Hello,

We sell radio-control and robotics parts online and want our own servo pan-and-tilt bracket for small cameras. Buyers put them on model aircraft and little rovers. We expect to sell 100,000 a year and want to pay no more than $5.00 each, assembled, with servos.

The camera is a square board camera, 28 to 30 mm a side, 10 mm deep behind the lens and up to 14 g. It must go in without tools. The bracket sits on a flat plate with four M2 pan head screws on a 30 x 26 mm pattern. We need 180° of pan, and tilt from straight down to 60° up, at 100°/s. Each axis should have 0.16 N m at stall, and the bracket must survive a blocked camera. Power is 4.8 to 6 V from a receiver or regulator good for 2 A, with ordinary servo pulses and three-way plugs.

It goes under canopies, so with the camera's body fitted (lens and leads aside) it must stay below 80 mm high at every tilt, and within 60 mm of the pan axis as it turns. Without the camera it may weigh 50 g. It is used outdoors in dry weather.

Most returns come from things that rattle, or arrive cracked. The packed bracket must survive a 1 m drop. We change servo suppliers often, and their cases are never quite the same size, so please don't tie us to one.

Our maker is a plastics moulder with an assembly bench. His moulds can have two side slides at most, and he doesn't glue or weld.

Regards,
Purchasing

**Design reasoning**

## What the camera asks of the servos

The camera is light. Its middle lies about 18 mm from the tilt axis, so it asks 0.014 kg × 9.81 × 18 mm = 2.5 N mm. The plate and servo that tilt with it bring this to under 5 N mm. The blocked camera is the real load case: 0.16 N m through every piece between servo and host.

That torque and the 50 g limit choose the servo. A 5 g servo lacks the torque. Two 17 g metal-gear servos would leave only 16 g for everything else, and they cost more. Two plastic-gear 9 g servos weigh about 11 g each with leads, and the whole comes to 42 g. They also suit the price. Their steady torque is perhaps 0.05 N m, ten times the need. At stall each draws about 0.7 A, so 1.4 A together.

## Keeping it under the canopy

The pan servo could stand upright in the base. Its horn's face would then be about 33 mm up. The tilt servo's lower tab swings 11.4 mm about the tilt axis and a 30 mm camera's corner 32.8 mm, so the top would reach about 77 mm before the yoke's own floor, screw heads and clearance. Those need some 3 mm more, which uses up the whole 80 mm. The base would also become a tall housing.

So the servo hangs upside down in the turning yoke, and its horn stands still in the base. The tilt axis lies 37.9 mm above the host, and the highest point is 37.9 + 32.8 = 70.7 mm. The price is a pan lead that turns with the yoke.

The servo's shaft is off-centre in its case, so which way round it hangs matters. With the shaft toward the camera, the tilt axis is 17.5 mm ahead of the pan axis. The camera's corner then sweeps 52.9 mm. With the servo reversed, the axes would be 28.3 mm apart and the sweep 63 mm, which is over the limit.

The close layout leaves small gaps. The tilt servo's lower tab passes the pan servo's case with about 0.8 mm.

## Two joints without bearings

At $5.00 there is no money for ball bearings. On pan, the servo's own shaft carries everything. Even with all 42 g placed at the tilt axis and the camera 36 mm out at its worst tilt, the overturning moment is about 12 N mm. Knocks are the greater risk.

Tilt needs support at both ends, because the head spans the yoke. On one side the servo's spline sits in a single-arm horn, fixed in the yoke's arm. On the other, a moulded 4.6 mm pin runs in a 4.9 mm hole in the camera plate. The 0.3 mm of play costs some steadiness and saves a bearing.

Both horns come with the servos, so nobody has to mould a 20-tooth spline. The four-armed one has its long arms trimmed to 9.4 mm and lies in a cross-shaped pocket in the base. The single-arm one lies in a teardrop recess. The pocket walls take the torque; small screws hold the horns in. At stall the single arm's tail pushes with about 160 / 12.3 = 13 N.

## A yoke that closes on any 9 g case

A one-piece yoke would need slides on both sides for its recess and pin, and screws for the servo's tabs. Two halves, split on the middle plane, open along the tilt axis with no slides. Two screws close them round the servo.

Cases in this class run from 22.4 to 23.2 mm long and 11.8 to 12.5 mm wide, with tabs of 2.1 to 2.5 mm. The bay is 23.4 x 12.8 mm and the tab slots are 2.6 mm high. Ribs stand 0.55 mm into that room and crush as the screws tighten, so a small case doesn't rattle and a large one still lets the seam close.

Each arm is 2 mm thick with a window. If the 5 mm strut in front of the window took all the stall torque, its stress would be about 160 / (2 × 5² / 6) = 19 MPa, about half the 40 MPa or so at which moist PA6 yields.

## Holding two sizes of camera

Two sprung clips, 15 mm wide and 0.8 mm thick, hold the camera's sides. Their hooks have sloping undersides. A 28 mm camera enters the slope by about 0.5 mm a side and a 30 mm one by 1.5 mm, so both are centred and pressed onto the plate. Ribs 30.4 mm apart limit it above and below.

The 30 mm camera spreads each clip by 1.9 mm as it passes. Strain is roughly 1.5 × 0.8 × 1.9 / 10² = 2.3%. ABS is near its limit there. PA6 bears about 4% briefly, even dry, and holds self-cut threads. It takes knocks well only once moist, so the mouldings must take up moisture before packing. A fitted 30 mm camera keeps each clip bent by 1.5 mm, or 1.8%, so the grip left after months has to be tested. All four mouldings are black PA6.

## The tilt servo and its plate

The tilt servo lies across the plate's back. M2 screws pass through its tabs, a 3 mm brass spacer and a lug on the plate. A shallow V in each lug stops the nut from turning, so no spanner has to reach in. The plate's lower corners are notched, because they swing back past the yoke's arms when the camera looks down.

## Four moulds

100,000 a year pays for four injection moulds. The base opens along the pan axis. In the plate's mould, steel reaches through slots at the clips' roots to form the hooks. That leaves one slide for the pivot ear and one for the lugs' holes, which is the maker's limit.

## Assembly, leads and service

1. Centre both servos. Screw the cross horn into the base from below.
2. Screw the arm horn into its yoke half from inside, then fit the tilt servo and its centre screw.
3. Lay in the pan servo and close the yoke.
4. Put the tab screws and spacers in place, slide the plate onto the screws and pin together, and fit the nuts.
5. Push the yoke onto the cross horn and fit the centre screw through the base's 6 mm opening.

Both leads hang in slack loops in front and go back round the boss. Nothing clips them down. To change the pan servo, the user must first take the base off the host.

## Check against the brief

- **Camera, 28 to 30 mm, no tools:** to be tested. A 30 mm camera may need 31 to 45 N, a hard push. A 28 mm one has 2.4 mm of room between the ribs and relies on clip friction.
- **Host screws:** met, four 2.2 mm holes at 30 x 26 mm. The yoke overhangs the front two, so turn it aside and lean a slim driver outward by about 5°.
- **Travel:** met by the joints, 180° and 150°, but not assured with ordinary pulses. With common servos the ends may need pulses wider than 1 to 2 ms, so the order asks for the full travel within 1 to 2 ms. That may cost more, and the first servos have to be tested for it. There are no stops, so the host sets the limits. The small fork at the plate's lower edge that holds the camera's cable sits on the horn side, clear of both leads. On the pin side the tilt lead would probably rub on it in the last 5° downward, and a worn lead could short the receiver's supply in flight. The tilt lead's bend round the bare edge has to be tested for wear.
- **Speed:** likely, but not assured. Common 9 g servos turn 60° in about 0.12 s unloaded, or 500°/s, but the order names no speed. It must ask for 100°/s behind the fuse.
- **Stall torque:** met by the servo alone, 0.16 N m, but missed behind the fuse it needs, which lowers its voltage. Survival of a blocked camera is to be tested. A servo held there gives 0.16 / 0.05 = 3.2 times its steady torque and overheats, so each red wire needs a resettable fuse, and the servos must be ordered strong enough to give 0.16 N m behind it. The fuse's rating and the torque it costs have to be tested. The model below has neither the fuses nor the stronger servos, and both hold up its release.
- **Supply and plugs:** met by the modelled servos, 1.4 A at stall. The stronger ones have to be tested against the 2 A.
- **Height:** met, 70.7 mm at the worst tilt.
- **Sweep:** met, 52.9 mm of the 60 mm allowed.
- **Mass:** met as modelled, 42 g. The fuses and stronger servos may add up to 50 − 42 = 8 g.
- **Dry outdoor use:** not shown for sunlight. The order must name PA6 stabilised with carbon black, and the horns and servo cases have to be tested in the sun. Nothing is sealed against rain.
- **1 m drop:** to be tested. The thin clips and plastic gears are the doubtful parts.
- **No rattle:** to be tested. The pan servo is gripped tight, but the tilt pin has 0.3 mm of play and the leads hang free.
- **Any servo supplier:** missed until a new supplier's horns have their mould inserts. The yoke grips the whole range of pan cases, but the horns come with the servo, and each pocket fits one horn shape with 0.1 mm a side. So exchangeable mould inserts form the horn pockets and their screw holes, a set for each supplier. On tilt, the widest case needs 12.5 / 2 = 6.25 mm between the axis and the plate's back, which stands 6.4 mm away. At 6.1 mm, a case over 12.2 mm wide would touch it. Each new servo's tabs must still be checked: their holes against the lugs, and the lower one's 0.8 mm gap to the pan case. So must its height: on tilt the case ends 14.5 − 13.6 = 0.9 mm from the pin's arm, and tabs more than 0.3 mm nearer the horn would press the plate's ear against that arm, unless the spacers are made longer to match.
- **$5.00:** not costed; prices for servos, moulding and assembly must be added up before release. Plastic-gear servos, reused horns, no bearings and slide-free yoke moulds serve it; the fuses, stronger servos and mould inserts add cost.
- **Moulder's limits:** met, two slides at most, and no glue or welding.

One more trade-off: the arm horn's two screws pass through 1.1 mm of yoke into the 1.5 mm horn. Pointed 4 mm screws would get full thread through the horn, but would stand 4 − 1.1 − 1.5 = 1.4 mm proud outside and could scratch. These are blunt and 2.5 mm long, so they end 0.1 mm below the horn's face. That leaves 2.5 − 1.1 = 1.4 mm of each in the horn, and their hold there has to be tested.

design.py (build123d, millimetres) builds the pieces and their assembly, and ends with product, the parts list, where each made piece names the folder of its shop programs. Its other words: bodies: what moves as one, the first standing still; joins: how the copies of a body hold; joints: a tree, each at 0 in the pose drawn; cables: drawn only; order: each copy with the way it comes from, and how far; show: about six seconds of the product at work; stands: false if it is held, hung or bolted down; mounted: what a wall, door or bench holds; carries: the load of its use; yearly: how many are made in a year; spec: the ratings, loads, sizes and flows of such a product; drives: what moves each axis; tools: tool points with their payload.

FILE: design.py
"""Pan and tilt camera bracket: four black nylon mouldings and two 9 g servos."""
from math import isclose, radians, tan

from build123d import *


PAN = 41  # yoke turned from the base's long axis
TILT = 23  # camera plate looking up from the horizontal
PAN_TRAVEL = (-90, 90)
TILT_TRAVEL = (-90, 60)

# Mouldings
DRAFT = 1
RIB_DRAFT = 0.6  # ribs, bores and seats
SHUT_OFF_DRAFT = 3  # where steel shuts on steel
EDGE_R = 0.4
LEAD_IN = 0.3
FIT = 0.1  # a side, round a horn in its pocket or a spigot in its socket

# Servo, 9 g class. Origin: on the output's axis, level with the tabs' underside; the lead leaves at +x
SERVO_L, SERVO_W = 22.6, 12
SERVO_MID = 5.4  # from the output's axis to the middle of the case
SERVO_DOWN, SERVO_UP = 18.6, 4.2  # bottom and top of the case
SERVO_R = 0.8
SEAMS, SEAM_W = (-10.5, -1.5), 0.2
TAB_L, TAB_T, TAB_R, TAB_PITCH, TAB_HOLE, TAB_SLIT = 32.2, 2.2, 2.5, 28, 2.1, 1.2
TOWER_D, TOWER_H = 11.6, 4.2  # gear tower
IDLER_X, IDLER_D, IDLER_PIP_D, IDLER_PIP_H = 6.4, 5.6, 2.4, 0.4  # cover of the last idler gear
PANEL_L, PANEL_W, PANEL_H = 9, 8.6, 0.3  # raised field over the first gears
MOTOR_X, PIP_D, PIP_H = 12.6, 1.6, 0.2  # a pip over the motor's shaft, and a dimple of that size in the bottom cover
CASE_SCREW_PITCH, CASE_SCREW_D, CASE_SCREW_L = (19.8, 9.4), 1.2, 19  # shanks
CASE_HEAD_D, CASE_HEAD_H, CASE_THREAD_PITCH = 2.4, 0.9, 0.25
SPLINE_D, SPLINE_ROOT, SPLINE_TEETH, SPLINE_H = 4.8, 4.4, 20, 3  # the 20-tooth micro servo spline
JOURNAL_L = 3  # output shaft inside the tower
WIRE_D, WIRE_PITCH = 1.1, 1.2
LEAD_Z, LEAD_DEPTH, OUTLET_W, OUTLET_H = 4 - SERVO_DOWN, 1.5, 3.9, 1.7  # the 9 g servo's outlet, 4 above its bottom
LEAD_BEND = 3 * WIRE_D
TOWER_TOP = SERVO_UP + TOWER_H
SPLINE_TOP = TOWER_TOP + SPLINE_H
LEAD_X = SERVO_L / 2 - SERVO_MID

# Horns, which come with the servos. Origin: middle of the flat face
HORN_T, HUB_D, HUB_H = 1.5, 7, 4.4
HORN_RECESS_D, HORN_RECESS_H, HORN_WEB = 4.6, 1, 0.9
HORN_HOLE_D, HORN_HOLE_PITCH = 1, 2
ARM_HORN_L, ARM_HORN_TIP_D, ARM_HORN_FIRST, ARM_HORN_HOLES = 12.3, 4.2, 4.5, 5
CROSS_LONG, CROSS_ROOT_W, CROSS_TIP_W = 9.4, 6.4, 4.4  # long arms, trimmed to fit the boss
CROSS_SHORT, CROSS_SHORT_W = 8.5, 4
CROSS_SCREW_X, CROSS_SCREW_Y = 6.5, 7.7
HORN_SEAT = HORN_RECESS_H + HORN_WEB  # from the flat face to the end of the spline
HORN_FACE = SPLINE_TOP + HORN_SEAT  # from the tabs' underside to the flat face

# Fasteners
YOKE_SCREW = (2, 8, 3.8, 1.66)
CENTRE_SCREW = (2, 5, 3.8, 1.66)
HORN_SCREW = (1.4, 4, 2.7, 1.16)  # cuts its thread through the horn's arm
ARM_SCREW = (1.4, 2.5, 2.7, 1.16)  # blunt; it ends just below the arm horn's outer face
TAB_SCREW = (2, 12, 4, 1.6)
NUT_AF, NUT_H = 4, 1.6
SPACER_D, SPACER_L, SPACER_KNURLS = 4, 3, 18
CLEAR_D, PILOT_D, HORN_CLEAR_D = 2.2, 1.6, 1.6

# Base. Origin: on the pan axis, at the underside
BASE_L, BASE_W, BASE_H, BASE_R = 37, 33, 3, 3
BASE_OFFSET = 4.4  # its middle lies behind the pan axis
BASE_DRAFT = 3
MOUNT_PITCH, MOUNT_BORE_D, MOUNT_BORE_H = (30, 26), 4.4, 1.2  # for the host's four M2 pan head screws, ISO 7045
BOSS_D, BOSS_WALL, BOSS_TOP = 23, 1.2, 10.2
POCKET_H, OPENING_D = 1.4, 6  # horn's pocket, and the way to its centre screw
HOLLOW_H = 1.4  # cored out under the boss, where the horn screws' heads lie

# Yoke halves. Origin: lower front edge of the box, on the seam; x runs rearward
BOX_L, BOX_Y, BOX_R = 34.6, 9.7, 2
STEP_Z, STEP_Y, DECK_Z, DECK_Y, DECK_LIP = 7, 12.8, 9, 11.2, 0.3
ARM_Y, ARM_T, ARM_FOOT_Z, ARM_INNER_FOOT_Z = 16.5, 2, 11.3, 12.1
AXIS_X, AXIS_Z, TIP_R = -5.6, 25.4, 4.8  # the tilt axis; the head swings clear of the pan servo and its lead
CREST, POINT_Z, THROAT_R = (9.3, 28.5), 9.2, 1.5
WINDOW_X, WINDOW_Z, WINDOW_CREST_X, WINDOW_HEEL_Z, WINDOW_R = (5.2, 19.4), (12.4, 21.3), 10, 14.4, 0.8
GUSSET_PITCH, GUSSET_T, GUSSET_Z = 14.5, 1.4, 4.2  # under the step
FLOOR_T, SIDE_WALL, END_WALL = 1.2, 2, 1
# Seat of the pan servo, for 9 g cases of 22.4 to 23.2 by 11.8 to 12.5 with tabs of 2.1 to 2.5. The slots' roofs lie on the tabs;
# on the other five sides the servo has play, which crush ribs take up as the yoke screws close the seam
BAY_PLAY, CRUSH, CRUSH_TAPER = 0.4, 0.15, 4  # a side; how far a rib reaches into the servo; lead-in of the ribs that it slides onto
SIDE_RIB_PITCH, END_RIB_Z, TAB_RIB_X = 18, 8, 4.2
YOKE_SCREW_PITCH, YOKE_SCREW_Z, YOKE_BORE_D = 29, 6.3, 4
SCREW_BOSS_X, SCREW_SEAT_Y, PILOT_L = 5.4, 2.2, 7.5
SPIGOT_D, SPIGOT_H, SPIGOT_TAPER = 3.4, 0.8, 10  # locate one half on the other
PIN_D, PIN_Y, COLLAR_D, COLLAR_H = 4.6, 19, 7.2, 0.2
RIM_Y, RIM_W = 18.3, 1  # round the arm horn
ARM_SCREW_HOLES = (6.5, 10.5)  # behind the tilt axis
ARM_BORE_D, ARM_BORE_H = 3, 1.2  # sink the arm screws' heads, so that these short screws reach well into the horn

# Camera plate. Origin: on the tilt axis; it faces -x, the pin side is -y
PLATE_BACK, PLATE_T = -6.4, 2  # the back clears a tilt servo 12.5 wide
PLATE_W, PLATE_MID, PLATE_TOP, PLATE_BOTTOM, PLATE_R = 34, -1.2, 29.4, -8.4, 7.5
NOTCH_HORN, NOTCH_PIN, NOTCH_R = (11.2, 1.6), (-14, 0.6), 0.8  # inner corners; they clear the arms
CHIN_R = 1.5  # of the lower edge, where it passes the leads
EJECTOR_AT, EJECTOR_D, EJECTOR_H = (-10.5, 24), 5, 0.1  # mark on the back
EAR_Y, EAR_T, EAR_R, EAR_TOP, EAR_FLARE, EAR_PLAY = -19, 2, 4.7, 14.3, 20, 0.3
CAMERA_Z, CAMERA_DEPTH = 12.2, 10  # middle and depth of the seat for a board camera, 28 to 30 square
CLIP_GAP, CLIP_W, CLIP_T, CLIP_H, CLIP_TIP_R = 30.6, 15, 0.8, 13, 0.15
# A hook's underside is a ramp that meets the camera's front edge: a 28 stands 0.5 into it and a 30 1.5, so the clips centre either and press it onto the plate
HOOK_GAP, HOOK_FOOT_H, HOOK_H, HOOK_LAND = 26.2, CAMERA_DEPTH - 1, CAMERA_DEPTH + 0.2, 0.1
HOOK_CROWN = 0.3  # the lead-in is crowned, and runs out into the round tip
CLIP_FOOT, CLIP_FOOT_H, CLIP_SLOT, CLIP_SLOT_R = 0.7, 2, 3.9, 0.8
RIB_GAP, RIB_T, RIB_H, RIB_CHAMFER = 30.4, 1.3, 2.6, 0.7
TOP_RIB_L, BOTTOM_RIB_L, BOTTOM_RIB_Y = 15, 6.2, 2.1
FORK_Y, FORK_GAP, FORK_Z, FORK_T = 7, 4.2, -6.9, 1.8  # holds the camera's cable, clear of both servos' leads
PRONG_W, PRONG_H, PRONG_HOOK, PRONG_HOOK_H, PRONG_LAND = 1.6, 3.8, 1, 2.2, 0.4
LUG_T, LUG_R, LUG_ROOT_TOP = 2.3, 2.3, 27
NUT_SEAT_H = 0.8  # a V sunk into each lug holds two flats of the ISO 4032 M2 nut
HEEL_L, HEEL_Z = 5.6, -8.8  # the lower lug's heel is bevelled, so that it swings clear of the pan servo's lead
PLATE_FRONT = PLATE_BACK - PLATE_T

# Lead socket, 3 ways at 2.54 mm
SOCKET_L, SOCKET_W, SOCKET_T, SOCKET_PITCH = 14, 7.9, 2.6, 2.54
SOCKET_ENTRY, SOCKET_WAY, SOCKET_PIN, SOCKET_KEY = 3, 1.6, 0.9, 0.5
SOCKET_WINDOW, SOCKET_TONGUE = 4.6, 2.6
SOCKET_PLACES, SOCKET_HEADING = ((74, -27), (85, 11)), -95  # tilt, pan; they lie on the floor

# Stack-up. The pan servo hangs upside down with its output at the front, 17.5 behind the tilt axis
PAN_TAB_Z = BASE_H + HORN_FACE
SLOT_TOP = FLOOR_T + BAY_PLAY + TAB_T
YOKE_Z = PAN_TAB_Z - SLOT_TOP
YOKE_X = SERVO_MID - BOX_L / 2
ARM_SCREW_Y = ARM_Y - ARM_T + ARM_BORE_H
TILT_TAB_Y = RIM_Y - HORN_FACE
LUG_Y = TILT_TAB_Y - SPACER_L  # the lugs' face toward the tabs
NUT_Y = LUG_Y - LUG_T + NUT_SEAT_H
LUG_ZS = (SERVO_MID + TAB_PITCH / 2, SERVO_MID - TAB_PITCH / 2)
YOKE_SCREW_XS = ((BOX_L - YOKE_SCREW_PITCH) / 2, (BOX_L + YOKE_SCREW_PITCH) / 2)
CROSS_SCREWS = [(CROSS_SCREW_X, 0), (0, CROSS_SCREW_Y), (-CROSS_SCREW_X, 0), (0, -CROSS_SCREW_Y)]
ON_FLOOR = (Align.CENTER, Align.CENTER, Align.MIN)


def lean(length, angle=DRAFT):
    """How far a drafted face moves over that length."""
    return length * tan(radians(angle))


def side_plane(y):
    """Sketch plane at y with the piece's x and z as its axes; its normal is -y."""
    return Plane.XZ.offset(-y)


def face_plane(x):
    """Sketch plane at x with the piece's y and z as its axes; its normal is +x."""
    return Plane.YZ.offset(x)


def tangent_point(point, centre, radius, side):
    """Where a line from point touches the circle; side is 1 or -1."""
    away = Vector(point) - Vector(centre)
    along = radius / away.length
    across = side * (1 - along**2) ** 0.5
    way = away.normalized()
    return Vector(centre) + (way * along + Vector(-way.Y, way.X) * across) * radius


def corners_at(sketch, *points):
    """The sketch's corners nearest to the points."""
    return [sketch.vertices().sort_by_distance(Vector(p))[0] for p in points]


def teardrop(margin):
    """Outline of the arm horn, grown by margin."""
    hub, tip = HUB_D / 2 + margin, ARM_HORN_TIP_D / 2 + margin
    slope = (hub - tip) / ARM_HORN_L
    rise = (1 - slope**2) ** 0.5
    with BuildSketch() as outline:
        with BuildLine():
            flank = Line((hub * slope, hub * rise), (ARM_HORN_L + tip * slope, tip * rise))
            other = Line((hub * slope, -hub * rise), (ARM_HORN_L + tip * slope, -tip * rise))
            ThreePointArc(flank @ 0, (-hub, 0), other @ 0)
            ThreePointArc(flank @ 1, (ARM_HORN_L + tip, 0), other @ 1)
        make_face()
    return outline.sketch


def cross(margin, overrun=0):
    """Outline of the cross horn, grown by margin, its arms longer by overrun."""
    root, tip, reach = CROSS_ROOT_W / 2 + margin, CROSS_TIP_W / 2 + margin, CROSS_LONG + overrun
    tip -= overrun * (root - tip) / CROSS_LONG
    with BuildSketch() as outline:
        Polygon((root, 0), (tip, reach), (-tip, reach), (-root, 0), (-tip, -reach), (tip, -reach), align=None)
        SlotOverall(2 * (CROSS_SHORT + overrun), CROSS_SHORT_W + 2 * margin)
        Circle(HUB_D / 2 + margin)
    return outline.sketch


def spline():
    with BuildSketch() as teeth:
        step = 180 / SPLINE_TEETH
        Polygon(*[Vector((SPLINE_ROOT if k % 2 else SPLINE_D) / 2, 0).rotate(Axis.Z, k * step) for k in range(2 * SPLINE_TEETH)], align=None)
    return teeth.sketch


def make_base():
    bore_r = BOSS_D / 2 - BOSS_WALL
    with BuildPart() as base:
        with BuildSketch():
            with Locations((BASE_OFFSET, 0)):
                RectangleRounded(BASE_L, BASE_W, BASE_R)
        extrude(amount=BASE_H, taper=BASE_DRAFT)
        fillet(base.edges().group_by(Axis.Z)[-1], EDGE_R)
        # four pads, between which the cross horn lies
        with BuildSketch(Plane.XY.offset(BASE_H)):
            Circle(BOSS_D / 2 - BOSS_WALL / 2)
            add(cross(FIT, overrun=BOSS_D / 4), mode=Mode.SUBTRACT)
        extrude(amount=POCKET_H)
        chamfer(base.edges().group_by(Axis.Z)[-1], LEAD_IN)
        # wall of the boss
        with BuildSketch(Plane.XZ) as boss:
            slope = lean(BOSS_TOP - BASE_H, RIB_DRAFT)
            Polygon((bore_r, BASE_H), (BOSS_D / 2, BASE_H), (BOSS_D / 2 - slope, BOSS_TOP), (bore_r + slope, BOSS_TOP), align=None)
            chamfer(corners_at(boss, (bore_r, BOSS_TOP)), LEAD_IN)
        revolve(axis=Axis.Z)
        fillet([e for e in base.edges().filter_by(GeomType.CIRCLE) if isclose(e.radius, BOSS_D / 2)], EDGE_R)
        Cylinder(bore_r, HOLLOW_H, align=ON_FLOOR, mode=Mode.SUBTRACT)
        with Locations((0, 0, BASE_H)):
            Hole(OPENING_D / 2)
            with Locations(*CROSS_SCREWS):
                Hole(HORN_CLEAR_D / 2)
        with Locations((BASE_OFFSET, 0, BASE_H)):
            with GridLocations(*MOUNT_PITCH, 2, 2):
                CounterBoreHole(CLEAR_D / 2, MOUNT_BORE_D / 2, MOUNT_BORE_H)
    return base.part


# Across the yoke: the deck's top and the arm's inner face, which is also the parting line
YOKE_INSIDE = [(0, DECK_Z - lean(DECK_Y)), (DECK_Y, DECK_Z), (ARM_Y - ARM_T, ARM_INNER_FOOT_Z), (ARM_Y - ARM_T, 2 * AXIS_Z)]


def yoke_skin():
    """Outside of the +y half, still solid: box, step and arm."""
    axis, throat = (AXIS_X, AXIS_Z), (0, AXIS_Z - TIP_R)
    point = (BOX_L + DECK_LIP, POINT_Z)
    with BuildPart() as skin:
        with BuildSketch(side_plane(0)) as side:
            with BuildLine():
                edge = Polyline((AXIS_X, throat[1]), throat, (0, 0), (BOX_L, 0), (BOX_L, STEP_Z), (point[0], STEP_Z), point, CREST, tangent_point(CREST, axis, TIP_R, 1))
                ThreePointArc(edge @ 1, (AXIS_X - TIP_R, AXIS_Z), edge @ 0)
            make_face()
            fillet(corners_at(side, (0, 0), (BOX_L, 0), CREST), BOX_R)
            fillet(corners_at(side, throat), THROAT_R)
        extrude(amount=-ARM_Y)
        draft(skin.faces() - skin.faces().filter_by(Axis.Y), Plane((0, BOX_Y, 0), z_dir=(0, 1, 0)), DRAFT)
        with BuildSketch(Plane.YZ):
            Polygon((0, -FLOOR_T), (BOX_Y, -FLOOR_T), (BOX_Y, STEP_Z), (STEP_Y, STEP_Z + lean(STEP_Y - BOX_Y)), (ARM_Y, ARM_FOOT_Z), (ARM_Y, 2 * AXIS_Z), *YOKE_INSIDE[::-1], align=None)
        extrude(amount=2 * BOX_L, both=True, mode=Mode.INTERSECT)
        box_side = skin.faces().filter_by(Axis.Y).sort_by_distance((BOX_L / 2, BOX_Y, STEP_Z / 2))[0]
        fillet(box_side.edges().sort_by(Axis.Z)[:-1], EDGE_R)
    return skin.part


def servo_bay():
    """Room for the pan servo's case, through floor and deck. Its two grooves leave the crush ribs for the case's side."""
    depth, rib = SERVO_W / 2 + BAY_PLAY, 2**0.5 * (BAY_PLAY + CRUSH)
    with BuildPart() as bay:
        with BuildSketch(side_plane(0)):
            with Locations((BOX_L / 2, DECK_Z / 2)):
                Rectangle(SERVO_L + 2 * BAY_PLAY, 2 * DECK_Z)
        extrude(amount=-depth, taper=RIB_DRAFT)
        with BuildSketch():
            with Locations((BOX_L / 2, depth)):
                with GridLocations(SIDE_RIB_PITCH, 0, 2, 1):
                    Rectangle(rib, rib, rotation=45)
        extrude(amount=2 * DECK_Z, both=True, mode=Mode.SUBTRACT)
    return bay.part


def yoke_half():
    """What both halves share, as the +y half."""
    room_y, slot_high = BOX_Y - SIDE_WALL, SLOT_TOP + lean(SERVO_W / 2, RIB_DRAFT)
    rib = 2**0.5 * (BAY_PLAY + CRUSH) + 2 * lean(room_y - SERVO_W / 2 + SERVO_R, CRUSH_TAPER)
    (x0, x1), (z0, z1) = WINDOW_X, WINDOW_Z
    with BuildPart() as half:
        add(yoke_skin())
        with BuildSketch(side_plane(ARM_Y)) as window:
            Polygon((x0, z0), (x1, z0), (x1, WINDOW_HEEL_Z), (WINDOW_CREST_X, z1), (x0, z1), align=None)
            fillet(window.vertices(), WINDOW_R)
        extrude(amount=ARM_T, taper=DRAFT, mode=Mode.SUBTRACT)
        arm_face = half.faces().filter_by(Axis.Y).sort_by(Axis.Y)[-1]
        fillet([e for e in arm_face.edges() if e.center().Z > ARM_FOOT_Z + FIT], EDGE_R)
        with BuildSketch(*[face_plane((BOX_L + side * GUSSET_PITCH) / 2) for side in (-1, 1)]):
            Polygon((BOX_Y, GUSSET_Z), (STEP_Y - EDGE_R, STEP_Z + FIT), (BOX_Y, STEP_Z + FIT), align=None)
        extrude(amount=GUSSET_T / 2, both=True)
        add(servo_bay(), mode=Mode.SUBTRACT)
        # room in the box; its ends are the slots for the servo's tabs, under the screw bosses
        with BuildSketch(side_plane(0)):
            with Locations((BOX_L / 2, FLOOR_T)):
                Rectangle(BOX_L - 2 * END_WALL, slot_high - FLOOR_T, align=(Align.CENTER, Align.MIN))
                Rectangle(BOX_L - 2 * SCREW_BOSS_X, STEP_Z - FLOOR_T, align=(Align.CENTER, Align.MIN))
        extrude(amount=-room_y, taper=RIB_DRAFT, mode=Mode.SUBTRACT)
        seam = half.edges().group_by(Axis.Y)[0]
        mouth = seam.filter_by_position(Axis.X, END_WALL - FIT, BOX_L - END_WALL + FIT).filter_by_position(Axis.Z, END_WALL / 2, DECK_Z - END_WALL / 2)
        chamfer(mouth.filter_by(GeomType.LINE), LEAD_IN)
        # crush ribs for the case's ends and under the tabs, which rise from the seam inward
        with BuildSketch(side_plane(room_y)):
            for pitch, z in ((SERVO_L + 2 * BAY_PLAY, END_RIB_Z), (BOX_L - 2 * TAB_RIB_X, FLOOR_T)):
                with Locations((BOX_L / 2, z)):
                    with GridLocations(pitch, 0, 2, 1):
                        Rectangle(rib, rib, rotation=45)
        extrude(amount=SERVO_W / 2, taper=CRUSH_TAPER)
    return half.part


def arm_counterbores():
    """Wells for the arm screws' heads, in the arm's inner face."""
    with BuildPart() as bores:
        with BuildSketch(side_plane(ARM_SCREW_Y)):
            with Locations(*[(AXIS_X + x, AXIS_Z) for x in ARM_SCREW_HOLES]):
                Circle(ARM_BORE_D / 2)
        extrude(amount=ARM_BORE_H)
    return bores.part


def make_horn_half():
    axis = (AXIS_X, AXIS_Z)
    with BuildPart() as half:
        add(yoke_half())
        # raised rim round the arm horn's recess
        with BuildSketch(side_plane(RIM_Y)):
            with Locations(axis):
                add(teardrop(FIT + RIM_W))
        extrude(amount=RIM_Y - ARM_Y + EDGE_R)
        fillet(half.faces().sort_by(Axis.Y)[-1].edges(), EDGE_R)
        with BuildSketch(side_plane(RIM_Y)):
            with Locations(axis):
                add(teardrop(FIT))
        extrude(amount=HORN_T, mode=Mode.SUBTRACT)
        chamfer(half.faces().sort_by(Axis.Y)[-1].inner_wires().edges(), LEAD_IN)
        with BuildSketch(side_plane(RIM_Y - HORN_T)):
            with Locations(axis):
                Circle(HUB_D / 2 + FIT)
                with Locations(*[(x, 0) for x in ARM_SCREW_HOLES]):
                    Circle(HORN_CLEAR_D / 2)
        extrude(amount=RIM_Y - ARM_Y + ARM_T - HORN_T, mode=Mode.SUBTRACT)
        add(arm_counterbores(), mode=Mode.SUBTRACT)
        # pilot holes for the yoke screws, with sockets for the spigots
        for diameter, depth in ((PILOT_D, PILOT_L), (SPIGOT_D + 2 * FIT, SPIGOT_H + 2 * FIT)):
            with BuildSketch(side_plane(0)):
                with Locations(*[(x, YOKE_SCREW_Z) for x in YOKE_SCREW_XS]):
                    Circle(diameter / 2)
            extrude(amount=-depth, taper=RIB_DRAFT, mode=Mode.SUBTRACT)
    return half.part


def yoke_counterbores():
    """Wells for the yoke screws' heads, which run out through the step."""
    with BuildPart() as bores:
        with Locations(*[side_plane(-SCREW_SEAT_Y).location * Pos(x, YOKE_SCREW_Z) for x in YOKE_SCREW_XS]):
            Cone(YOKE_BORE_D / 2, YOKE_BORE_D / 2 + lean(ARM_Y, RIB_DRAFT), ARM_Y, align=ON_FLOOR)
    return bores.part


def make_pin_half():
    with BuildPart() as half:
        add(mirror(yoke_half(), Plane.XZ, mode=Mode.PRIVATE))
        with Locations(side_plane(-ARM_Y).location * Pos(AXIS_X, AXIS_Z)):
            Cylinder(COLLAR_D / 2, COLLAR_H, align=ON_FLOOR)
            Cylinder(PIN_D / 2, PIN_Y - ARM_Y, align=ON_FLOOR)
        chamfer(half.faces().sort_by(Axis.Y)[0].edges(), LEAD_IN)
        # spigots round the screw holes
        with BuildSketch(side_plane(0)):
            with Locations(*[(x, YOKE_SCREW_Z) for x in YOKE_SCREW_XS]):
                Circle(SPIGOT_D / 2)
        extrude(amount=-SPIGOT_H, taper=SPIGOT_TAPER)
        add(yoke_counterbores(), mode=Mode.SUBTRACT)
        with Locations(*[side_plane(-SCREW_SEAT_Y).location * Pos(x, YOKE_SCREW_Z) * Rot(180, 0, 0) for x in YOKE_SCREW_XS]):
            Cone(CLEAR_D / 2, CLEAR_D / 2 + lean(SCREW_SEAT_Y + SPIGOT_H), SCREW_SEAT_Y + SPIGOT_H, align=ON_FLOOR, mode=Mode.SUBTRACT)
    return half.part


def on_front(*points):
    """Points given as (y, height above the plate's front), as the plate's (x, y)."""
    return [(PLATE_FRONT - h, y) for y, h in points]


def hook_post(outline, width):
    """A post on the plate's front. The blade that forms its hook shuts on steel in line with its two ends, so they take that draft."""
    with BuildPart() as post:
        extrude(outline, amount=width / 2, both=True)
        draft(post.faces().filter_by(Axis.Z), Plane((PLATE_FRONT, 0, 0), z_dir=(-1, 0, 0)), SHUT_OFF_DRAFT)
    return post.part


def clip_outline():
    inner, outer, nose = CLIP_GAP / 2, CLIP_GAP / 2 + CLIP_T, HOOK_GAP / 2
    with BuildSketch() as outline:
        with BuildLine():
            edge = Polyline(*on_front((outer - lean(CLIP_H), CLIP_H), (outer - lean(CLIP_FOOT_H), CLIP_FOOT_H), (outer + CLIP_FOOT, 0),
                                      (outer + CLIP_FOOT, -EDGE_R), (inner, -EDGE_R), (inner, 0), (inner - lean(HOOK_FOOT_H), HOOK_FOOT_H),
                                      (nose, HOOK_H), (nose, HOOK_H + HOOK_LAND)))
            SagittaArc(edge @ 1, edge @ 0, HOOK_CROWN)
        make_face()
        fillet(corners_at(outline, edge @ 0), CLIP_TIP_R)
    return outline.sketch


def prong_outline():
    root, barb = FORK_GAP / 2, FORK_GAP / 2 - PRONG_HOOK
    with BuildSketch() as outline:
        Polygon(*on_front((root, 0), (root, -CHIN_R), (root + PRONG_W, -CHIN_R), (root + PRONG_W - lean(PRONG_H + CHIN_R), PRONG_H), (root + EDGE_R, PRONG_H),
                          (barb, PRONG_HOOK_H + PRONG_LAND), (barb, PRONG_HOOK_H), (root - lean(PRONG_HOOK_H), PRONG_HOOK_H)), align=None)
    return outline.sketch


def clip_slots():
    """The slots at the clips' roots, in the plate's y and z."""
    with BuildSketch() as slots:
        with Locations((PLATE_MID, CAMERA_Z)):
            with GridLocations(CLIP_GAP - CLIP_SLOT, 0, 2, 1):
                Rectangle(CLIP_SLOT, CLIP_W)
        fillet([v for v in slots.vertices() if abs(v.X - PLATE_MID) < (CLIP_GAP - CLIP_SLOT) / 2], CLIP_SLOT_R)
    return slots.sketch


def nut_seat():
    """The V for a nut, about its screw: it points at the plate and is open toward the lug's tip."""
    across = NUT_AF + FIT
    with BuildPart() as seat:
        with BuildSketch(side_plane(NUT_Y)):
            Polygon((-lean(across, 30), 0), (0, -across), (across, -across), (across, across), (0, across), align=None)
        extrude(amount=LUG_T)
        draft(seat.faces().sort_by(Axis.Y)[-1], Plane.YZ, -RIB_DRAFT)
    return seat.part


def lug(outline):
    """A wall on the plate's back, LUG_T thick at the screw, with draft on both faces."""
    with BuildPart() as wall:
        extrude(side_plane(LUG_Y) * outline, amount=LUG_T, dir=(0, -1, 0))
        draft(wall.faces().filter_by(Axis.Y), Plane.YZ, RIB_DRAFT)
    return wall.part


def gable(radius, centre, upper, lower):
    """Outline that rises from two points on the plate's back to a round tip."""
    with BuildSketch() as outline:
        with BuildLine():
            edge = Polyline(tangent_point(upper, centre, radius, -1), upper, lower, tangent_point(lower, centre, radius, 1))
            ThreePointArc(edge @ 1, (centre[0] + radius, centre[1]), edge @ 0)
        make_face()
    return outline.sketch


def heel_bevel():
    """Wedge that comes off the lower lug, where it overhangs the plate's edge."""
    toe = LUG_ZS[1] - LUG_R - FIT
    with BuildPart() as wedge:
        with BuildSketch(side_plane(LUG_Y - LUG_T / 2)):
            Polygon((PLATE_BACK, HEEL_Z), (PLATE_BACK, toe - LUG_R), (PLATE_BACK + HEEL_L, toe), align=None)
        extrude(amount=LUG_T, both=True)
        draft(wedge.faces().filter_by(Axis.Y), face_plane(PLATE_BACK), SHUT_OFF_DRAFT)
    return wedge.part


def make_camera_plate():
    left, right = PLATE_MID - PLATE_W / 2, PLATE_MID + PLATE_W / 2
    with BuildPart() as plate:
        with BuildSketch(face_plane(PLATE_BACK)) as outline:
            Polygon((right, PLATE_TOP), (left, PLATE_TOP), (left, EAR_FLARE), (EAR_Y, EAR_TOP), (EAR_Y, NOTCH_PIN[1]), NOTCH_PIN, (NOTCH_PIN[0], PLATE_BOTTOM),
                    (NOTCH_HORN[0], PLATE_BOTTOM), NOTCH_HORN, (right, NOTCH_HORN[1]), align=None)
            fillet(corners_at(outline, (right, PLATE_TOP), (left, PLATE_TOP)), PLATE_R)
            fillet(corners_at(outline, NOTCH_HORN, NOTCH_PIN, (right, NOTCH_HORN[1])), NOTCH_R)
        extrude(amount=-PLATE_T)
        fillet(plate.faces().sort_by(Axis.X)[0].edges().sort_by(Axis.Z)[0], CHIN_R)
        fillet(plate.faces().sort_by(Axis.X)[0].edges().sort_by(Axis.Z)[1:], EDGE_R)
        with Locations(face_plane(PLATE_BACK) * Pos(EJECTOR_AT)):
            Hole(EJECTOR_D / 2, EJECTOR_H)
        # slots at the clips' roots, and the notch of the cable fork
        with BuildSketch(face_plane(PLATE_BACK)):
            add(clip_slots())
            with Locations((FORK_Y, FORK_Z + FORK_T / 2)):
                Rectangle(FORK_GAP, FORK_GAP, align=(Align.CENTER, Align.MAX))
        extrude(amount=-PLATE_T, mode=Mode.SUBTRACT)
        for hook, width, y, z in ((clip_outline(), CLIP_W, PLATE_MID, CAMERA_Z), (prong_outline(), FORK_T, FORK_Y, FORK_Z)):
            with Locations(Pos(0, y, z), Pos(0, y, z) * Rot(180, 0, 0)):
                add(hook_post(hook, width))
        # ribs that locate the camera above and below
        for side, y, length in ((1, PLATE_MID, TOP_RIB_L), (-1, BOTTOM_RIB_Y, BOTTOM_RIB_L)):
            rib = [(0, 0), (0, RIB_T), (RIB_H, RIB_T - lean(RIB_H)), (RIB_H, RIB_CHAMFER), (RIB_H - RIB_CHAMFER, lean(RIB_H))]
            with BuildSketch(side_plane(y)):
                Polygon(*[(PLATE_FRONT - h, CAMERA_Z + side * (RIB_GAP / 2 + t)) for h, t in rib[::side]], align=None)
            extrude(amount=length / 2, both=True)
        # lugs for the tilt servo's tabs
        upper, lower = LUG_ZS
        flank = LUG_R + lean(-PLATE_BACK)
        add(lug(gable(LUG_R, (0, upper), (PLATE_BACK, LUG_ROOT_TOP), (PLATE_BACK, upper - flank))))
        add(lug(gable(LUG_R, (0, lower), (PLATE_BACK, lower + flank), (PLATE_BACK, lower - flank))))
        add(heel_bevel(), mode=Mode.SUBTRACT)
        with Locations((0, 0, upper), (0, 0, lower)):
            add(nut_seat(), mode=Mode.SUBTRACT)
        with Locations(*[Pos(0, LUG_Y + FIT, z) * Rot(-90, 0, 0) for z in LUG_ZS]):
            CounterSinkHole(CLEAR_D / 2, CLEAR_D / 2 + LEAD_IN + FIT, LUG_T, counter_sink_angle=90)
        # ear, which runs on the yoke's pin
        with BuildSketch(side_plane(EAR_Y)):
            add(gable(EAR_R, (0, 0), (PLATE_BACK, EAR_TOP), (PLATE_BACK, NOTCH_PIN[1])))
            Circle((PIN_D + EAR_PLAY) / 2, mode=Mode.SUBTRACT)
        extrude(amount=-EAR_T)
        draft(plate.faces().filter_by(Axis.Y).sort_by_distance((0, EAR_Y + EAR_T, EAR_R - FIT))[0], Plane.YZ, RIB_DRAFT)
    return plate.part


def make_servo_case():
    with BuildPart() as case:
        with BuildSketch(Plane.XY.offset(-SERVO_DOWN)):
            with Locations((-SERVO_MID, 0)):
                RectangleRounded(SERVO_L, SERVO_W, SERVO_R)
        extrude(amount=SERVO_DOWN + SERVO_UP)
        fillet(case.faces().filter_by(Axis.Z).edges(), EDGE_R)
        # seams between bottom cover, middle and gear cover
        with BuildSketch(*[Plane.XY.offset(z) for z in SEAMS]):
            with Locations((-SERVO_MID, 0)):
                Rectangle(TAB_L, TAB_L)
                RectangleRounded(SERVO_L - SEAM_W, SERVO_W - SEAM_W, SERVO_R, mode=Mode.SUBTRACT)
        extrude(amount=SEAM_W, mode=Mode.SUBTRACT)
        with BuildSketch():
            with Locations((-SERVO_MID, 0)):
                RectangleRounded(TAB_L, SERVO_W, TAB_R)
                with GridLocations(TAB_PITCH, 0, 2, 1):
                    Circle(TAB_HOLE / 2, mode=Mode.SUBTRACT)
                with GridLocations(TAB_L, 0, 2, 1):
                    Rectangle(TAB_L - TAB_PITCH, TAB_SLIT, mode=Mode.SUBTRACT)
        extrude(amount=TAB_T)
        with BuildSketch(Plane.XY.offset(SERVO_UP - EDGE_R)):
            Circle(TOWER_D / 2)
            with Locations((-IDLER_X / 2, 0)):
                SlotCenterToCenter(IDLER_X, IDLER_D)
        extrude(amount=TOWER_H + EDGE_R)
        chamfer(case.faces().sort_by(Axis.Z)[-1].edges(), LEAD_IN)
        with Locations((-IDLER_X, 0, TOWER_TOP)):
            Cylinder(IDLER_PIP_D / 2, IDLER_PIP_H, align=ON_FLOOR)
        with BuildSketch(Plane.XY.offset(SERVO_UP)):
            with Locations((-IDLER_X - PANEL_L / 2, 0)):
                RectangleRounded(PANEL_L, PANEL_W, 2 * SERVO_R)
        extrude(amount=PANEL_H)
        with Locations((-MOTOR_X, 0, SERVO_UP + PANEL_H)):
            Cylinder(PIP_D / 2, PIP_H, align=ON_FLOOR)
        with Locations((-SERVO_MID, 0, -SERVO_DOWN)):
            Cylinder(PIP_D / 2, PIP_H, align=ON_FLOOR, mode=Mode.SUBTRACT)
        with Locations((0, 0, TOWER_TOP)):
            Hole(SPLINE_D / 2 + FIT / 2, JOURNAL_L)
        # notched corners for the case screws, and the lead's outlet
        with Locations((-SERVO_MID, 0, -SERVO_DOWN)):
            with GridLocations(*CASE_SCREW_PITCH, 2, 2):
                Cylinder(CASE_HEAD_D / 2 + EDGE_R, CASE_HEAD_H, align=ON_FLOOR, mode=Mode.SUBTRACT)
                Cylinder(CASE_SCREW_D / 2, 2 * CASE_HEAD_H + CASE_SCREW_L, align=ON_FLOOR, mode=Mode.SUBTRACT)
        with Locations((LEAD_X, 0, LEAD_Z)):
            Box(2 * LEAD_DEPTH, OUTLET_W, OUTLET_H, mode=Mode.SUBTRACT)
    return case.part


def make_servo_output():
    with BuildPart() as output:
        with Locations((0, 0, TOWER_TOP - JOURNAL_L)):
            Cylinder(SPLINE_D / 2, JOURNAL_L, align=ON_FLOOR)
        with BuildSketch(Plane.XY.offset(TOWER_TOP)):
            add(spline())
        extrude(amount=SPLINE_H)
        with Locations((0, 0, SPLINE_TOP)):
            Cone(SPLINE_D / 2 - LEAD_IN + SPLINE_TOP, SPLINE_D / 2 - LEAD_IN, SPLINE_TOP, align=(Align.CENTER, Align.CENTER, Align.MAX), mode=Mode.INTERSECT)
        with Locations((0, 0, SPLINE_TOP)):
            Hole(PILOT_D / 2, CENTRE_SCREW[1])
    return output.part


def horn(outline, holes):
    """Flat arms and a splined hub, with a recess for the centre screw."""
    with BuildPart() as part:
        with BuildSketch():
            add(outline)
            with Locations(*holes):
                Circle(HORN_HOLE_D / 2, mode=Mode.SUBTRACT)
        extrude(amount=HORN_T)
        Cylinder(HUB_D / 2, HUB_H, align=ON_FLOOR)
        chamfer(part.faces().sort_by(Axis.Z)[-1].edges(), LEAD_IN)
        with BuildSketch(Plane.XY.offset(HORN_SEAT)):
            add(spline())
        extrude(amount=HUB_H, mode=Mode.SUBTRACT)
        with Locations((0, 0, HUB_H)):
            CounterSinkHole(CLEAR_D / 2, SPLINE_D / 2 + FIT, counter_sink_angle=90)
        with Locations(Rot(180, 0, 0)):
            CounterBoreHole(CLEAR_D / 2, HORN_RECESS_D / 2, HORN_RECESS_H)
    return part.part


def make_arm_horn():
    return horn(teardrop(0), [(ARM_HORN_FIRST + k * HORN_HOLE_PITCH, 0) for k in range(ARM_HORN_HOLES)])


def make_cross_horn():
    inner = [Vector(p) - Vector(p).normalized() * HORN_HOLE_PITCH for p in CROSS_SCREWS]
    return horn(cross(0), [*CROSS_SCREWS, *inner])


def screw(d, length, head_d, head_h, pointed=True):
    """Pan head screw with a cross recess; the head bears on z = 0."""
    tip = [(0.1 * d, -length), (d / 2, 0.8 * d - length)] if pointed else [(0.38 * d, -length), (d / 2, 0.12 * d - length)]
    with BuildPart() as part:
        with BuildSketch(Plane.XZ) as section:
            Polygon((0, -length), *tip, (d / 2, 0), (head_d / 2, 0), (head_d / 2, head_h), (0, head_h), align=None)
            fillet(corners_at(section, (head_d / 2, head_h)), 0.5 * head_h)
        revolve(axis=Axis.Z)
        with BuildSketch(Plane.XZ, Plane.YZ):
            Polygon((-0.1 * head_d, 0.3 * head_h), (0.1 * head_d, 0.3 * head_h), (0.3 * head_d, head_h), (-0.3 * head_d, head_h), align=None)
        extrude(amount=0.07 * head_d, both=True, mode=Mode.SUBTRACT)
    return part.part


def make_case_screw():
    return screw(CASE_SCREW_D, CASE_SCREW_L, CASE_HEAD_D, CASE_HEAD_H, pointed=False)


def make_yoke_screw():
    return screw(*YOKE_SCREW)


def make_centre_screw():
    return screw(*CENTRE_SCREW)


def make_horn_screw():
    return screw(*HORN_SCREW)


def make_arm_screw():
    return screw(*ARM_SCREW, pointed=False)


def make_tab_screw():
    return screw(*TAB_SCREW, pointed=False)


def make_nut():
    with BuildPart() as nut:
        with BuildSketch():
            RegularPolygon(NUT_AF / 2, 6, major_radius=False)
            Circle(TAB_SCREW[0] / 2, mode=Mode.SUBTRACT)
        extrude(amount=NUT_H)
    return nut.part


def make_spacer():
    with BuildPart() as spacer:
        with BuildSketch():
            Circle(SPACER_D / 2)
            Circle(CLEAR_D / 2, mode=Mode.SUBTRACT)
            with PolarLocations(SPACER_D / 2, SPACER_KNURLS):
                Rectangle(LEAD_IN, LEAD_IN, rotation=45, mode=Mode.SUBTRACT)
        extrude(amount=SPACER_L)
    return spacer.part


def make_socket():
    """Origin: middle of the end that the wires enter; it plugs on along +x."""
    with BuildPart() as socket:
        Box(SOCKET_L, SOCKET_W, SOCKET_T, align=(Align.MIN, Align.CENTER, Align.CENTER))
        chamfer(socket.edges().filter_by(Axis.X).group_by(Axis.Z)[0], SOCKET_KEY)
        with GridLocations(0, SOCKET_PITCH, 1, 3):
            Box(2 * SOCKET_ENTRY, SOCKET_WAY, SOCKET_WAY, mode=Mode.SUBTRACT)
            with Locations((SOCKET_L, 0, 0)):
                Box(2 * SOCKET_ENTRY, SOCKET_PIN, SOCKET_PIN, mode=Mode.SUBTRACT)
            with Locations((SOCKET_L / 2 + SOCKET_WAY, 0, SOCKET_T / 2)):
                Box(SOCKET_WINDOW, SOCKET_WAY, SOCKET_PIN, mode=Mode.SUBTRACT)  # windows, each with the tongue that latches a contact
            with Locations((SOCKET_L / 2 + SOCKET_WAY - SOCKET_WINDOW / 2, 0, SOCKET_T / 2)):
                Box(SOCKET_TONGUE, SOCKET_PIN, SOCKET_KEY, align=(Align.MIN, Align.CENTER, Align.MAX))
    return socket.part


# Frames of the links, and where the bought parts sit
YOKE = Rot(0, 0, PAN) * Pos(YOKE_X, 0, YOKE_Z)
HEAD = YOKE * Pos(AXIS_X, 0, AXIS_Z) * Rot(0, TILT, 0)
TO_HORN_SIDE, TO_PIN_SIDE, DOWNWARD = Rot(-90, 0, 0), Rot(90, 0, 0), Rot(180, 0, 0)
PAN_SERVO = Rot(0, 0, PAN) * Pos(0, 0, PAN_TAB_Z) * Rot(0, 180, 0)
TILT_SERVO = HEAD * Plane((0, TILT_TAB_Y, 0), x_dir=(0, 0, -1), z_dir=(0, 1, 0)).location
CROSS_HORN = Pos(0, 0, BASE_H)
ARM_HORN = YOKE * Pos(AXIS_X, RIM_Y, AXIS_Z) * TO_PIN_SIDE
ON_HORN = Pos(0, 0, HORN_FACE) * DOWNWARD  # a servo's output, seen from its horn
IN_HORN = Pos(0, 0, HORN_RECESS_H) * DOWNWARD
CASE_SCREWS = [Pos(-SERVO_MID, 0, CASE_HEAD_H - SERVO_DOWN) * place * DOWNWARD for place in GridLocations(*CASE_SCREW_PITCH, 2, 2).local_locations]
SOCKETS = [Pos(x, y, SOCKET_T / 2) * Rot(0, 0, SOCKET_HEADING) for x, y in SOCKET_PLACES]

# The leads' middle lines, from the outlet's bend on: body, frame, point, and the way from the red wire to the white one.
# Both drop past the deck's front edge, behind the camera's swing, and hang in a slack loop below it. They go back round the boss on the horn side
FLOOR, UP = Pos(), (0, 0, 1)
PAN_LEAD = [
    ("yoke", YOKE, (-1, 2.1, 8.9), (0.2, 0.9, 0.4)),
    ("yoke", YOKE, (-1.3, 9.2, 5), (-0.2, 0.8, 0.6)),
    ("yoke", YOKE, (-1, 11.9, 1.1), (-0.1, 0.7, 0.7)),
    ("yoke", YOKE, (1.6, 13.4, -3), (-0.4, 0.3, 0.8)),
    ("yoke", YOKE, (5.9, 14.2, -5.3), (-0.4, 0.5, 0.8)),
    ("yoke", YOKE, (25, 16.2, -1.8), UP),
    ("base", FLOOR, (32.3, 41, 8.2), (0, -0.2, 1)),
    ("base", FLOOR, (55.8, 39.2, 5.2), (0, -1, 0.7)),
    ("base", FLOOR, (77, 27, 2.3), UP),
]
TILT_LEAD = [
    ("yoke", YOKE, (-3.1, -3.6, 1.4), (-0.3, 0.9, 0.4)),
    ("yoke", YOKE, (-3.1, -2.7, -1.1), (-0.3, 0.3, 0.9)),
    ("yoke", YOKE, (-1.4, 4.1, -5.5), (-0.5, 0.4, 0.8)),
    ("yoke", YOKE, (2.3, 9.4, -6.1), (-0.3, 0.3, 0.9)),
    ("yoke", YOKE, (18, 13.5, -5.4), UP),
    ("base", FLOOR, (28, 22.4, 4.9), (0, 1, 1)),
    ("base", FLOOR, (53, 22.1, 3.2), (0, 1, 0.6)),
    ("base", FLOOR, (70.2, 15.3, 2.3), (0.7, 0.7, 0.3)),
]


def outlet(body, servo, *turns):
    """A lead's start: it leaves the case square, then bends by those angles toward the tabs."""
    mouth = servo * Pos(LEAD_X, 0, LEAD_Z)
    radii = [LEAD_BEND if turn > 0 else -LEAD_BEND for turn in turns]
    places = [mouth * Pos(-LEAD_DEPTH, 0, 0), mouth, *[mouth * Pos(0, 0, r) * Rot(0, -turn, 0) * Pos(0, 0, -r) for turn, r in zip(turns, radii)]]
    return [(body, place.position, place.x_axis.direction, place.y_axis.direction * WIRE_PITCH) for place in places]


def wires(start, route, socket):
    """The three wires of a flat lead, which fan out into its keyed socket: white signal at +y, red supply in the middle, black ground at -y."""
    points = [start[-1][1], *[(frame * Pos(point)).position for _, frame, point, _ in route], socket.position]
    stations = list(start)
    for (body, frame, _, across), before, point, after in zip(route, points, points[1:], points[2:]):
        back, ahead = point - before, after - point
        way = (back / back.length**2 + ahead / ahead.length**2).normalized()
        across = (frame * Pos(across)).position - frame.position
        stations.append((body, point, way, (across - way * across.dot(way)).normalized() * WIRE_PITCH))
    stations += [("base", (socket * Pos(x, 0, 0)).position, socket.x_axis.direction, socket.y_axis.direction * SOCKET_PITCH) for x in (0, SOCKET_ENTRY)]
    return [{"d": WIRE_D, "finish": f"{colour} plastic", "through": [[body, point + across * offset, way] for body, point, way, across in stations]}
            for offset, colour in ((1, "white"), (0, "#c8202a"), (-1, "black"))]

if __name__ == "__main__":
    case, output, case_screw = make_servo_case(), make_servo_output(), make_case_screw()
    yoke_screw, centre_screw, horn_screw, tab_screw = make_yoke_screw(), make_centre_screw(), make_horn_screw(), make_tab_screw()
    arm_screw = make_arm_screw()
    spacer, nut, socket = make_spacer(), make_nut(), make_socket()
    assembly = Compound(children=[
        Pos() * make_base(),  # Base-1
        YOKE * make_horn_half(),  # Horn half-1
        YOKE * make_pin_half(),  # Pin half-1
        HEAD * make_camera_plate(),  # Camera plate-1
        *[servo * case for servo in (PAN_SERVO, TILT_SERVO)],  # Servo case
        *[seat * ON_HORN * output for seat in (CROSS_HORN, ARM_HORN)],  # Servo output
        *[servo * place * case_screw for servo in (PAN_SERVO, TILT_SERVO) for place in CASE_SCREWS],  # Case screw
        CROSS_HORN * make_cross_horn(),  # Cross horn-1
        ARM_HORN * make_arm_horn(),  # Arm horn-1
        *[seat * IN_HORN * centre_screw for seat in (CROSS_HORN, ARM_HORN)],  # Centre screw
        *[Pos(x, y, HOLLOW_H) * DOWNWARD * horn_screw for x, y in CROSS_SCREWS],  # Horn screw
        *[YOKE * Pos(AXIS_X + x, ARM_SCREW_Y, AXIS_Z) * TO_PIN_SIDE * arm_screw for x in ARM_SCREW_HOLES],  # Arm screw
        *[YOKE * Pos(x, -SCREW_SEAT_Y, YOKE_SCREW_Z) * TO_PIN_SIDE * yoke_screw for x in YOKE_SCREW_XS],  # Yoke screw
        *[HEAD * Pos(0, TILT_TAB_Y + TAB_T, z) * TO_HORN_SIDE * tab_screw for z in LUG_ZS],  # Tab screw
        *[HEAD * Pos(0, LUG_Y, z) * TO_HORN_SIDE * spacer for z in LUG_ZS],  # Spacer
        *[HEAD * Pos(0, NUT_Y, z) * TO_PIN_SIDE * nut for z in LUG_ZS],  # Nut
        *[place * socket for place in SOCKETS],  # Lead socket
    ])

HORN_SIDE, PIN_SIDE, FACING = HEAD.y_axis.direction, -HEAD.y_axis.direction, -HEAD.x_axis.direction
PAN_CASE_SCREWS, TILT_CASE_SCREWS = ([f"Case screw-{first + k}" for k in range(4)] for first in (1, 5))
STEADY_TORQUE, STALL_TORQUE, SPEED = 0.05, 0.16, 100  # N m and degrees a second; the steady torque is an estimate
SERVO = f"hobby servo micro 9 g, plastic gears, 4.8 to 6 V, {STALL_TORQUE} N m, 180 degrees within 1 to 2 ms"
product = {
    "name": "Pan and tilt camera bracket",
    "yearly": 100000,
    "pieces": {
        "Base": {"folder": "base", "material": "PA6", "finish": "black plastic"},
        "Horn half": {"folder": "horn_half", "material": "PA6", "finish": "black plastic"},
        "Pin half": {"folder": "pin_half", "material": "PA6", "finish": "black plastic"},
        "Camera plate": {"folder": "camera_plate", "material": "PA6", "finish": "black plastic"},
        # case, output, four case screws, lead and socket are one bought servo, and its horns and centre screw come with it
        "Servo case": {"bought": SERVO, "material": "ABS", "finish": "black plastic", "grams": 8.4,
                       "threads": [{"male": False, "d": CASE_SCREW_D, "pitch": CASE_THREAD_PITCH, "from": place.position, "to": (place * Pos(0, 0, -CASE_SCREW_L - CASE_HEAD_H)).position}
                                   for place in CASE_SCREWS]},
        "Servo output": {"bought": SERVO, "material": "acetal (POM)", "finish": "white plastic", "grams": 0.3},
        "Case screw": {"bought": "miniature pan head screw M1.2 x 19, cross recess", "material": "steel", "finish": "nickel", "grams": 0.19,
                       "threads": [{"male": True, "d": CASE_SCREW_D, "pitch": CASE_THREAD_PITCH, "from": [0, 0, 0], "to": [0, 0, -CASE_SCREW_L]}]},
        # the cross horn comes with longer arms, which are cut short with side cutters; it is listed as trimmed
        "Cross horn": {"bought": "micro servo horn, four arms, 20 teeth", "material": "acetal (POM)", "finish": "black plastic", "grams": 0.4},
        "Arm horn": {"bought": "micro servo horn, one arm, 20 teeth", "material": "acetal (POM)", "finish": "white plastic", "grams": 0.3},
        "Centre screw": {"bought": "TAPPING 2x5", "finish": "nickel"},
        "Horn screw": {"bought": "TAPPING 1.4x4", "finish": "nickel"},
        "Arm screw": {"bought": "TAPPING 1.4x2.5", "finish": "nickel"},  # ordered with a blunt end
        "Yoke screw": {"bought": "TAPPING 2x8", "finish": "nickel"},
        "Tab screw": {"bought": "ISO7045 M2x12", "finish": "nickel"},
        "Nut": {"bought": "ISO4032 M2", "finish": "nickel"},
        "Spacer": {"bought": "knurled brass spacer 4 x 2.2 x 3", "material": "brass", "finish": "brass", "grams": 0.2},
        "Lead socket": {"bought": "servo lead socket, 3 ways, 2.54 mm, 3 A, with 180 mm of flat lead", "material": "PBT", "finish": "black plastic", "grams": 1.6},
    },
    "bodies": {
        "base": ["Base-1", "Cross horn-1", "Servo output-1", "Centre screw-1", *[f"Horn screw-{k}" for k in range(1, 5)]],
        "yoke": ["Horn half-1", "Pin half-1", "Yoke screw-1", "Yoke screw-2", "Servo case-1", *PAN_CASE_SCREWS,
                 "Arm horn-1", "Arm screw-1", "Arm screw-2", "Servo output-2", "Centre screw-2"],
        "head": ["Camera plate-1", "Servo case-2", *TILT_CASE_SCREWS, "Tab screw-1", "Tab screw-2", "Spacer-1", "Spacer-2", "Nut-1", "Nut-2"],
    },
    # the yoke screws press both halves' crush ribs onto the pan servo; the ribs are drawn as moulded
    "joins": [[half, "Servo case-1", "press"] for half in ("Horn half-1", "Pin half-1")],
    "joints": [
        {"name": "pan", "type": "hinge", "on": "base", "moves": "yoke", "at": [0, 0, BOSS_TOP], "axis": [0, 0, 1], "range": [end - PAN for end in PAN_TRAVEL]},
        {"name": "tilt", "type": "hinge", "on": "yoke", "moves": "head", "at": HEAD.position, "axis": HEAD.y_axis.direction, "range": [end - TILT for end in TILT_TRAVEL]},
    ],
    "drives": [
        {"joint": "pan", "by": ["Servo output-1", "Servo case-1"], "rated": STEADY_TORQUE, "peak": STALL_TORQUE, "speed": SPEED, "brake": False},
        {"joint": "tilt", "by": ["Servo output-2", "Servo case-2"], "rated": STEADY_TORQUE, "peak": STALL_TORQUE, "speed": SPEED, "brake": False},
    ],
    "tools": [{"on": "Camera plate-1", "at": (HEAD * Pos(PLATE_FRONT - CAMERA_DEPTH, PLATE_MID, CAMERA_Z)).position, "payload_kg": 0.014}],
    # One rail: 4.8 to 6 V from the host's receiver or regulator, 1.4 A with both servos stalled.
    # Each servo has its driver and position potentiometer inside its case, and one flat lead: red supply (0.7 A),
    # black ground, white pulses at 50 Hz (1.5 ms is the middle; the servos are ordered to cover 180 degrees within 1 to 2 ms).
    # There is no brake, switch or stop button: the host sets the limits and cuts the rail.
    "cables": [*wires(outlet("yoke", PAN_SERVO, 45, 90), PAN_LEAD, SOCKETS[1]), *wires(outlet("head", TILT_SERVO, -15), TILT_LEAD, SOCKETS[0])],
    "order": [
        # the servos come closed by their maker, and are driven to the middle of their travel before a horn goes on
        {"group": "pan servo", "steps": [{"put": ["Servo case-1", "Servo output-1"]}, {"put": PAN_CASE_SCREWS, "from": UP, "travel": 25}]},
        {"group": "tilt servo", "steps": [{"put": ["Servo case-2", "Servo output-2"]}, {"put": TILT_CASE_SCREWS, "from": PIN_SIDE, "travel": 25}]},
        {"put": ["Base-1"]},
        {"put": ["Cross horn-1"], "from": UP, "travel": 15},
        {"put": [f"Horn screw-{k}" for k in range(1, 5)], "from": [0, 0, -1], "travel": 10},
        {"group": "top", "steps": [
            {"put": ["Horn half-1"]},
            {"put": ["Arm horn-1"], "from": HORN_SIDE, "travel": 10},
            {"put": ["Arm screw-1", "Arm screw-2"], "from": PIN_SIDE, "travel": 20},
            {"put": ["@tilt servo"], "from": PIN_SIDE, "travel": 25},
            {"put": ["Centre screw-2"], "from": HORN_SIDE, "travel": 10},
            {"put": ["@pan servo"], "from": PIN_SIDE, "travel": 25},
            {"put": ["Pin half-1"], "from": PIN_SIDE, "travel": 20},
            {"put": ["Yoke screw-1", "Yoke screw-2"], "from": PIN_SIDE, "travel": 25},
            # with the tilt axis level, the tab screws hang in the tabs and carry the spacers; the plate slides onto them and the pin in one move
            {"put": ["Tab screw-1", "Tab screw-2"], "from": HORN_SIDE, "travel": 25},
            {"put": ["Spacer-1", "Spacer-2"], "from": PIN_SIDE, "travel": 25},
            {"put": ["Camera plate-1"], "path": [PIN_SIDE * 7.5, FACING * 25]},
            # a gripper offers each nut to its screw, and the driver draws it into the V, which holds it while the screw is tightened
            {"put": ["Nut-1"], "from": PIN_SIDE, "travel": 20},
            {"put": ["Nut-2"], "from": PIN_SIDE, "travel": 20},
        ]},
        {"put": ["@top"], "from": UP, "travel": 15},
        {"put": ["Centre screw-1"], "from": [0, 0, -1], "travel": 12},
        # the sockets come crimped to the servos' leads
        {"put": ["Lead socket-1", "Lead socket-2"], "from": UP, "travel": 10},
    ],
    "show": [
        {"move": {"pan": 45, "tilt": -TILT}, "seconds": 0.9},
        {"move": {"pan": -60, "tilt": 30}, "seconds": 1.8},
        {"move": {"pan": -PAN, "tilt": -80}, "seconds": 1.8},
        {"move": {"pan": 0, "tilt": 0}, "seconds": 1.5},
    ],
    "carries": [{"on": ["Camera plate-1"], "newtons": 0.14}],
    # Empty it stands by itself; with the camera it needs its four corner screws, which belong to the host
    "stands": False,
    "mounted": ["Base-1"],
    "spec": {"grams": 42, "volts": 5, "watts": 7, "loads": [{"joint": joint, "newton_metres": STALL_TORQUE} for joint in ("pan", "tilt")]},
}
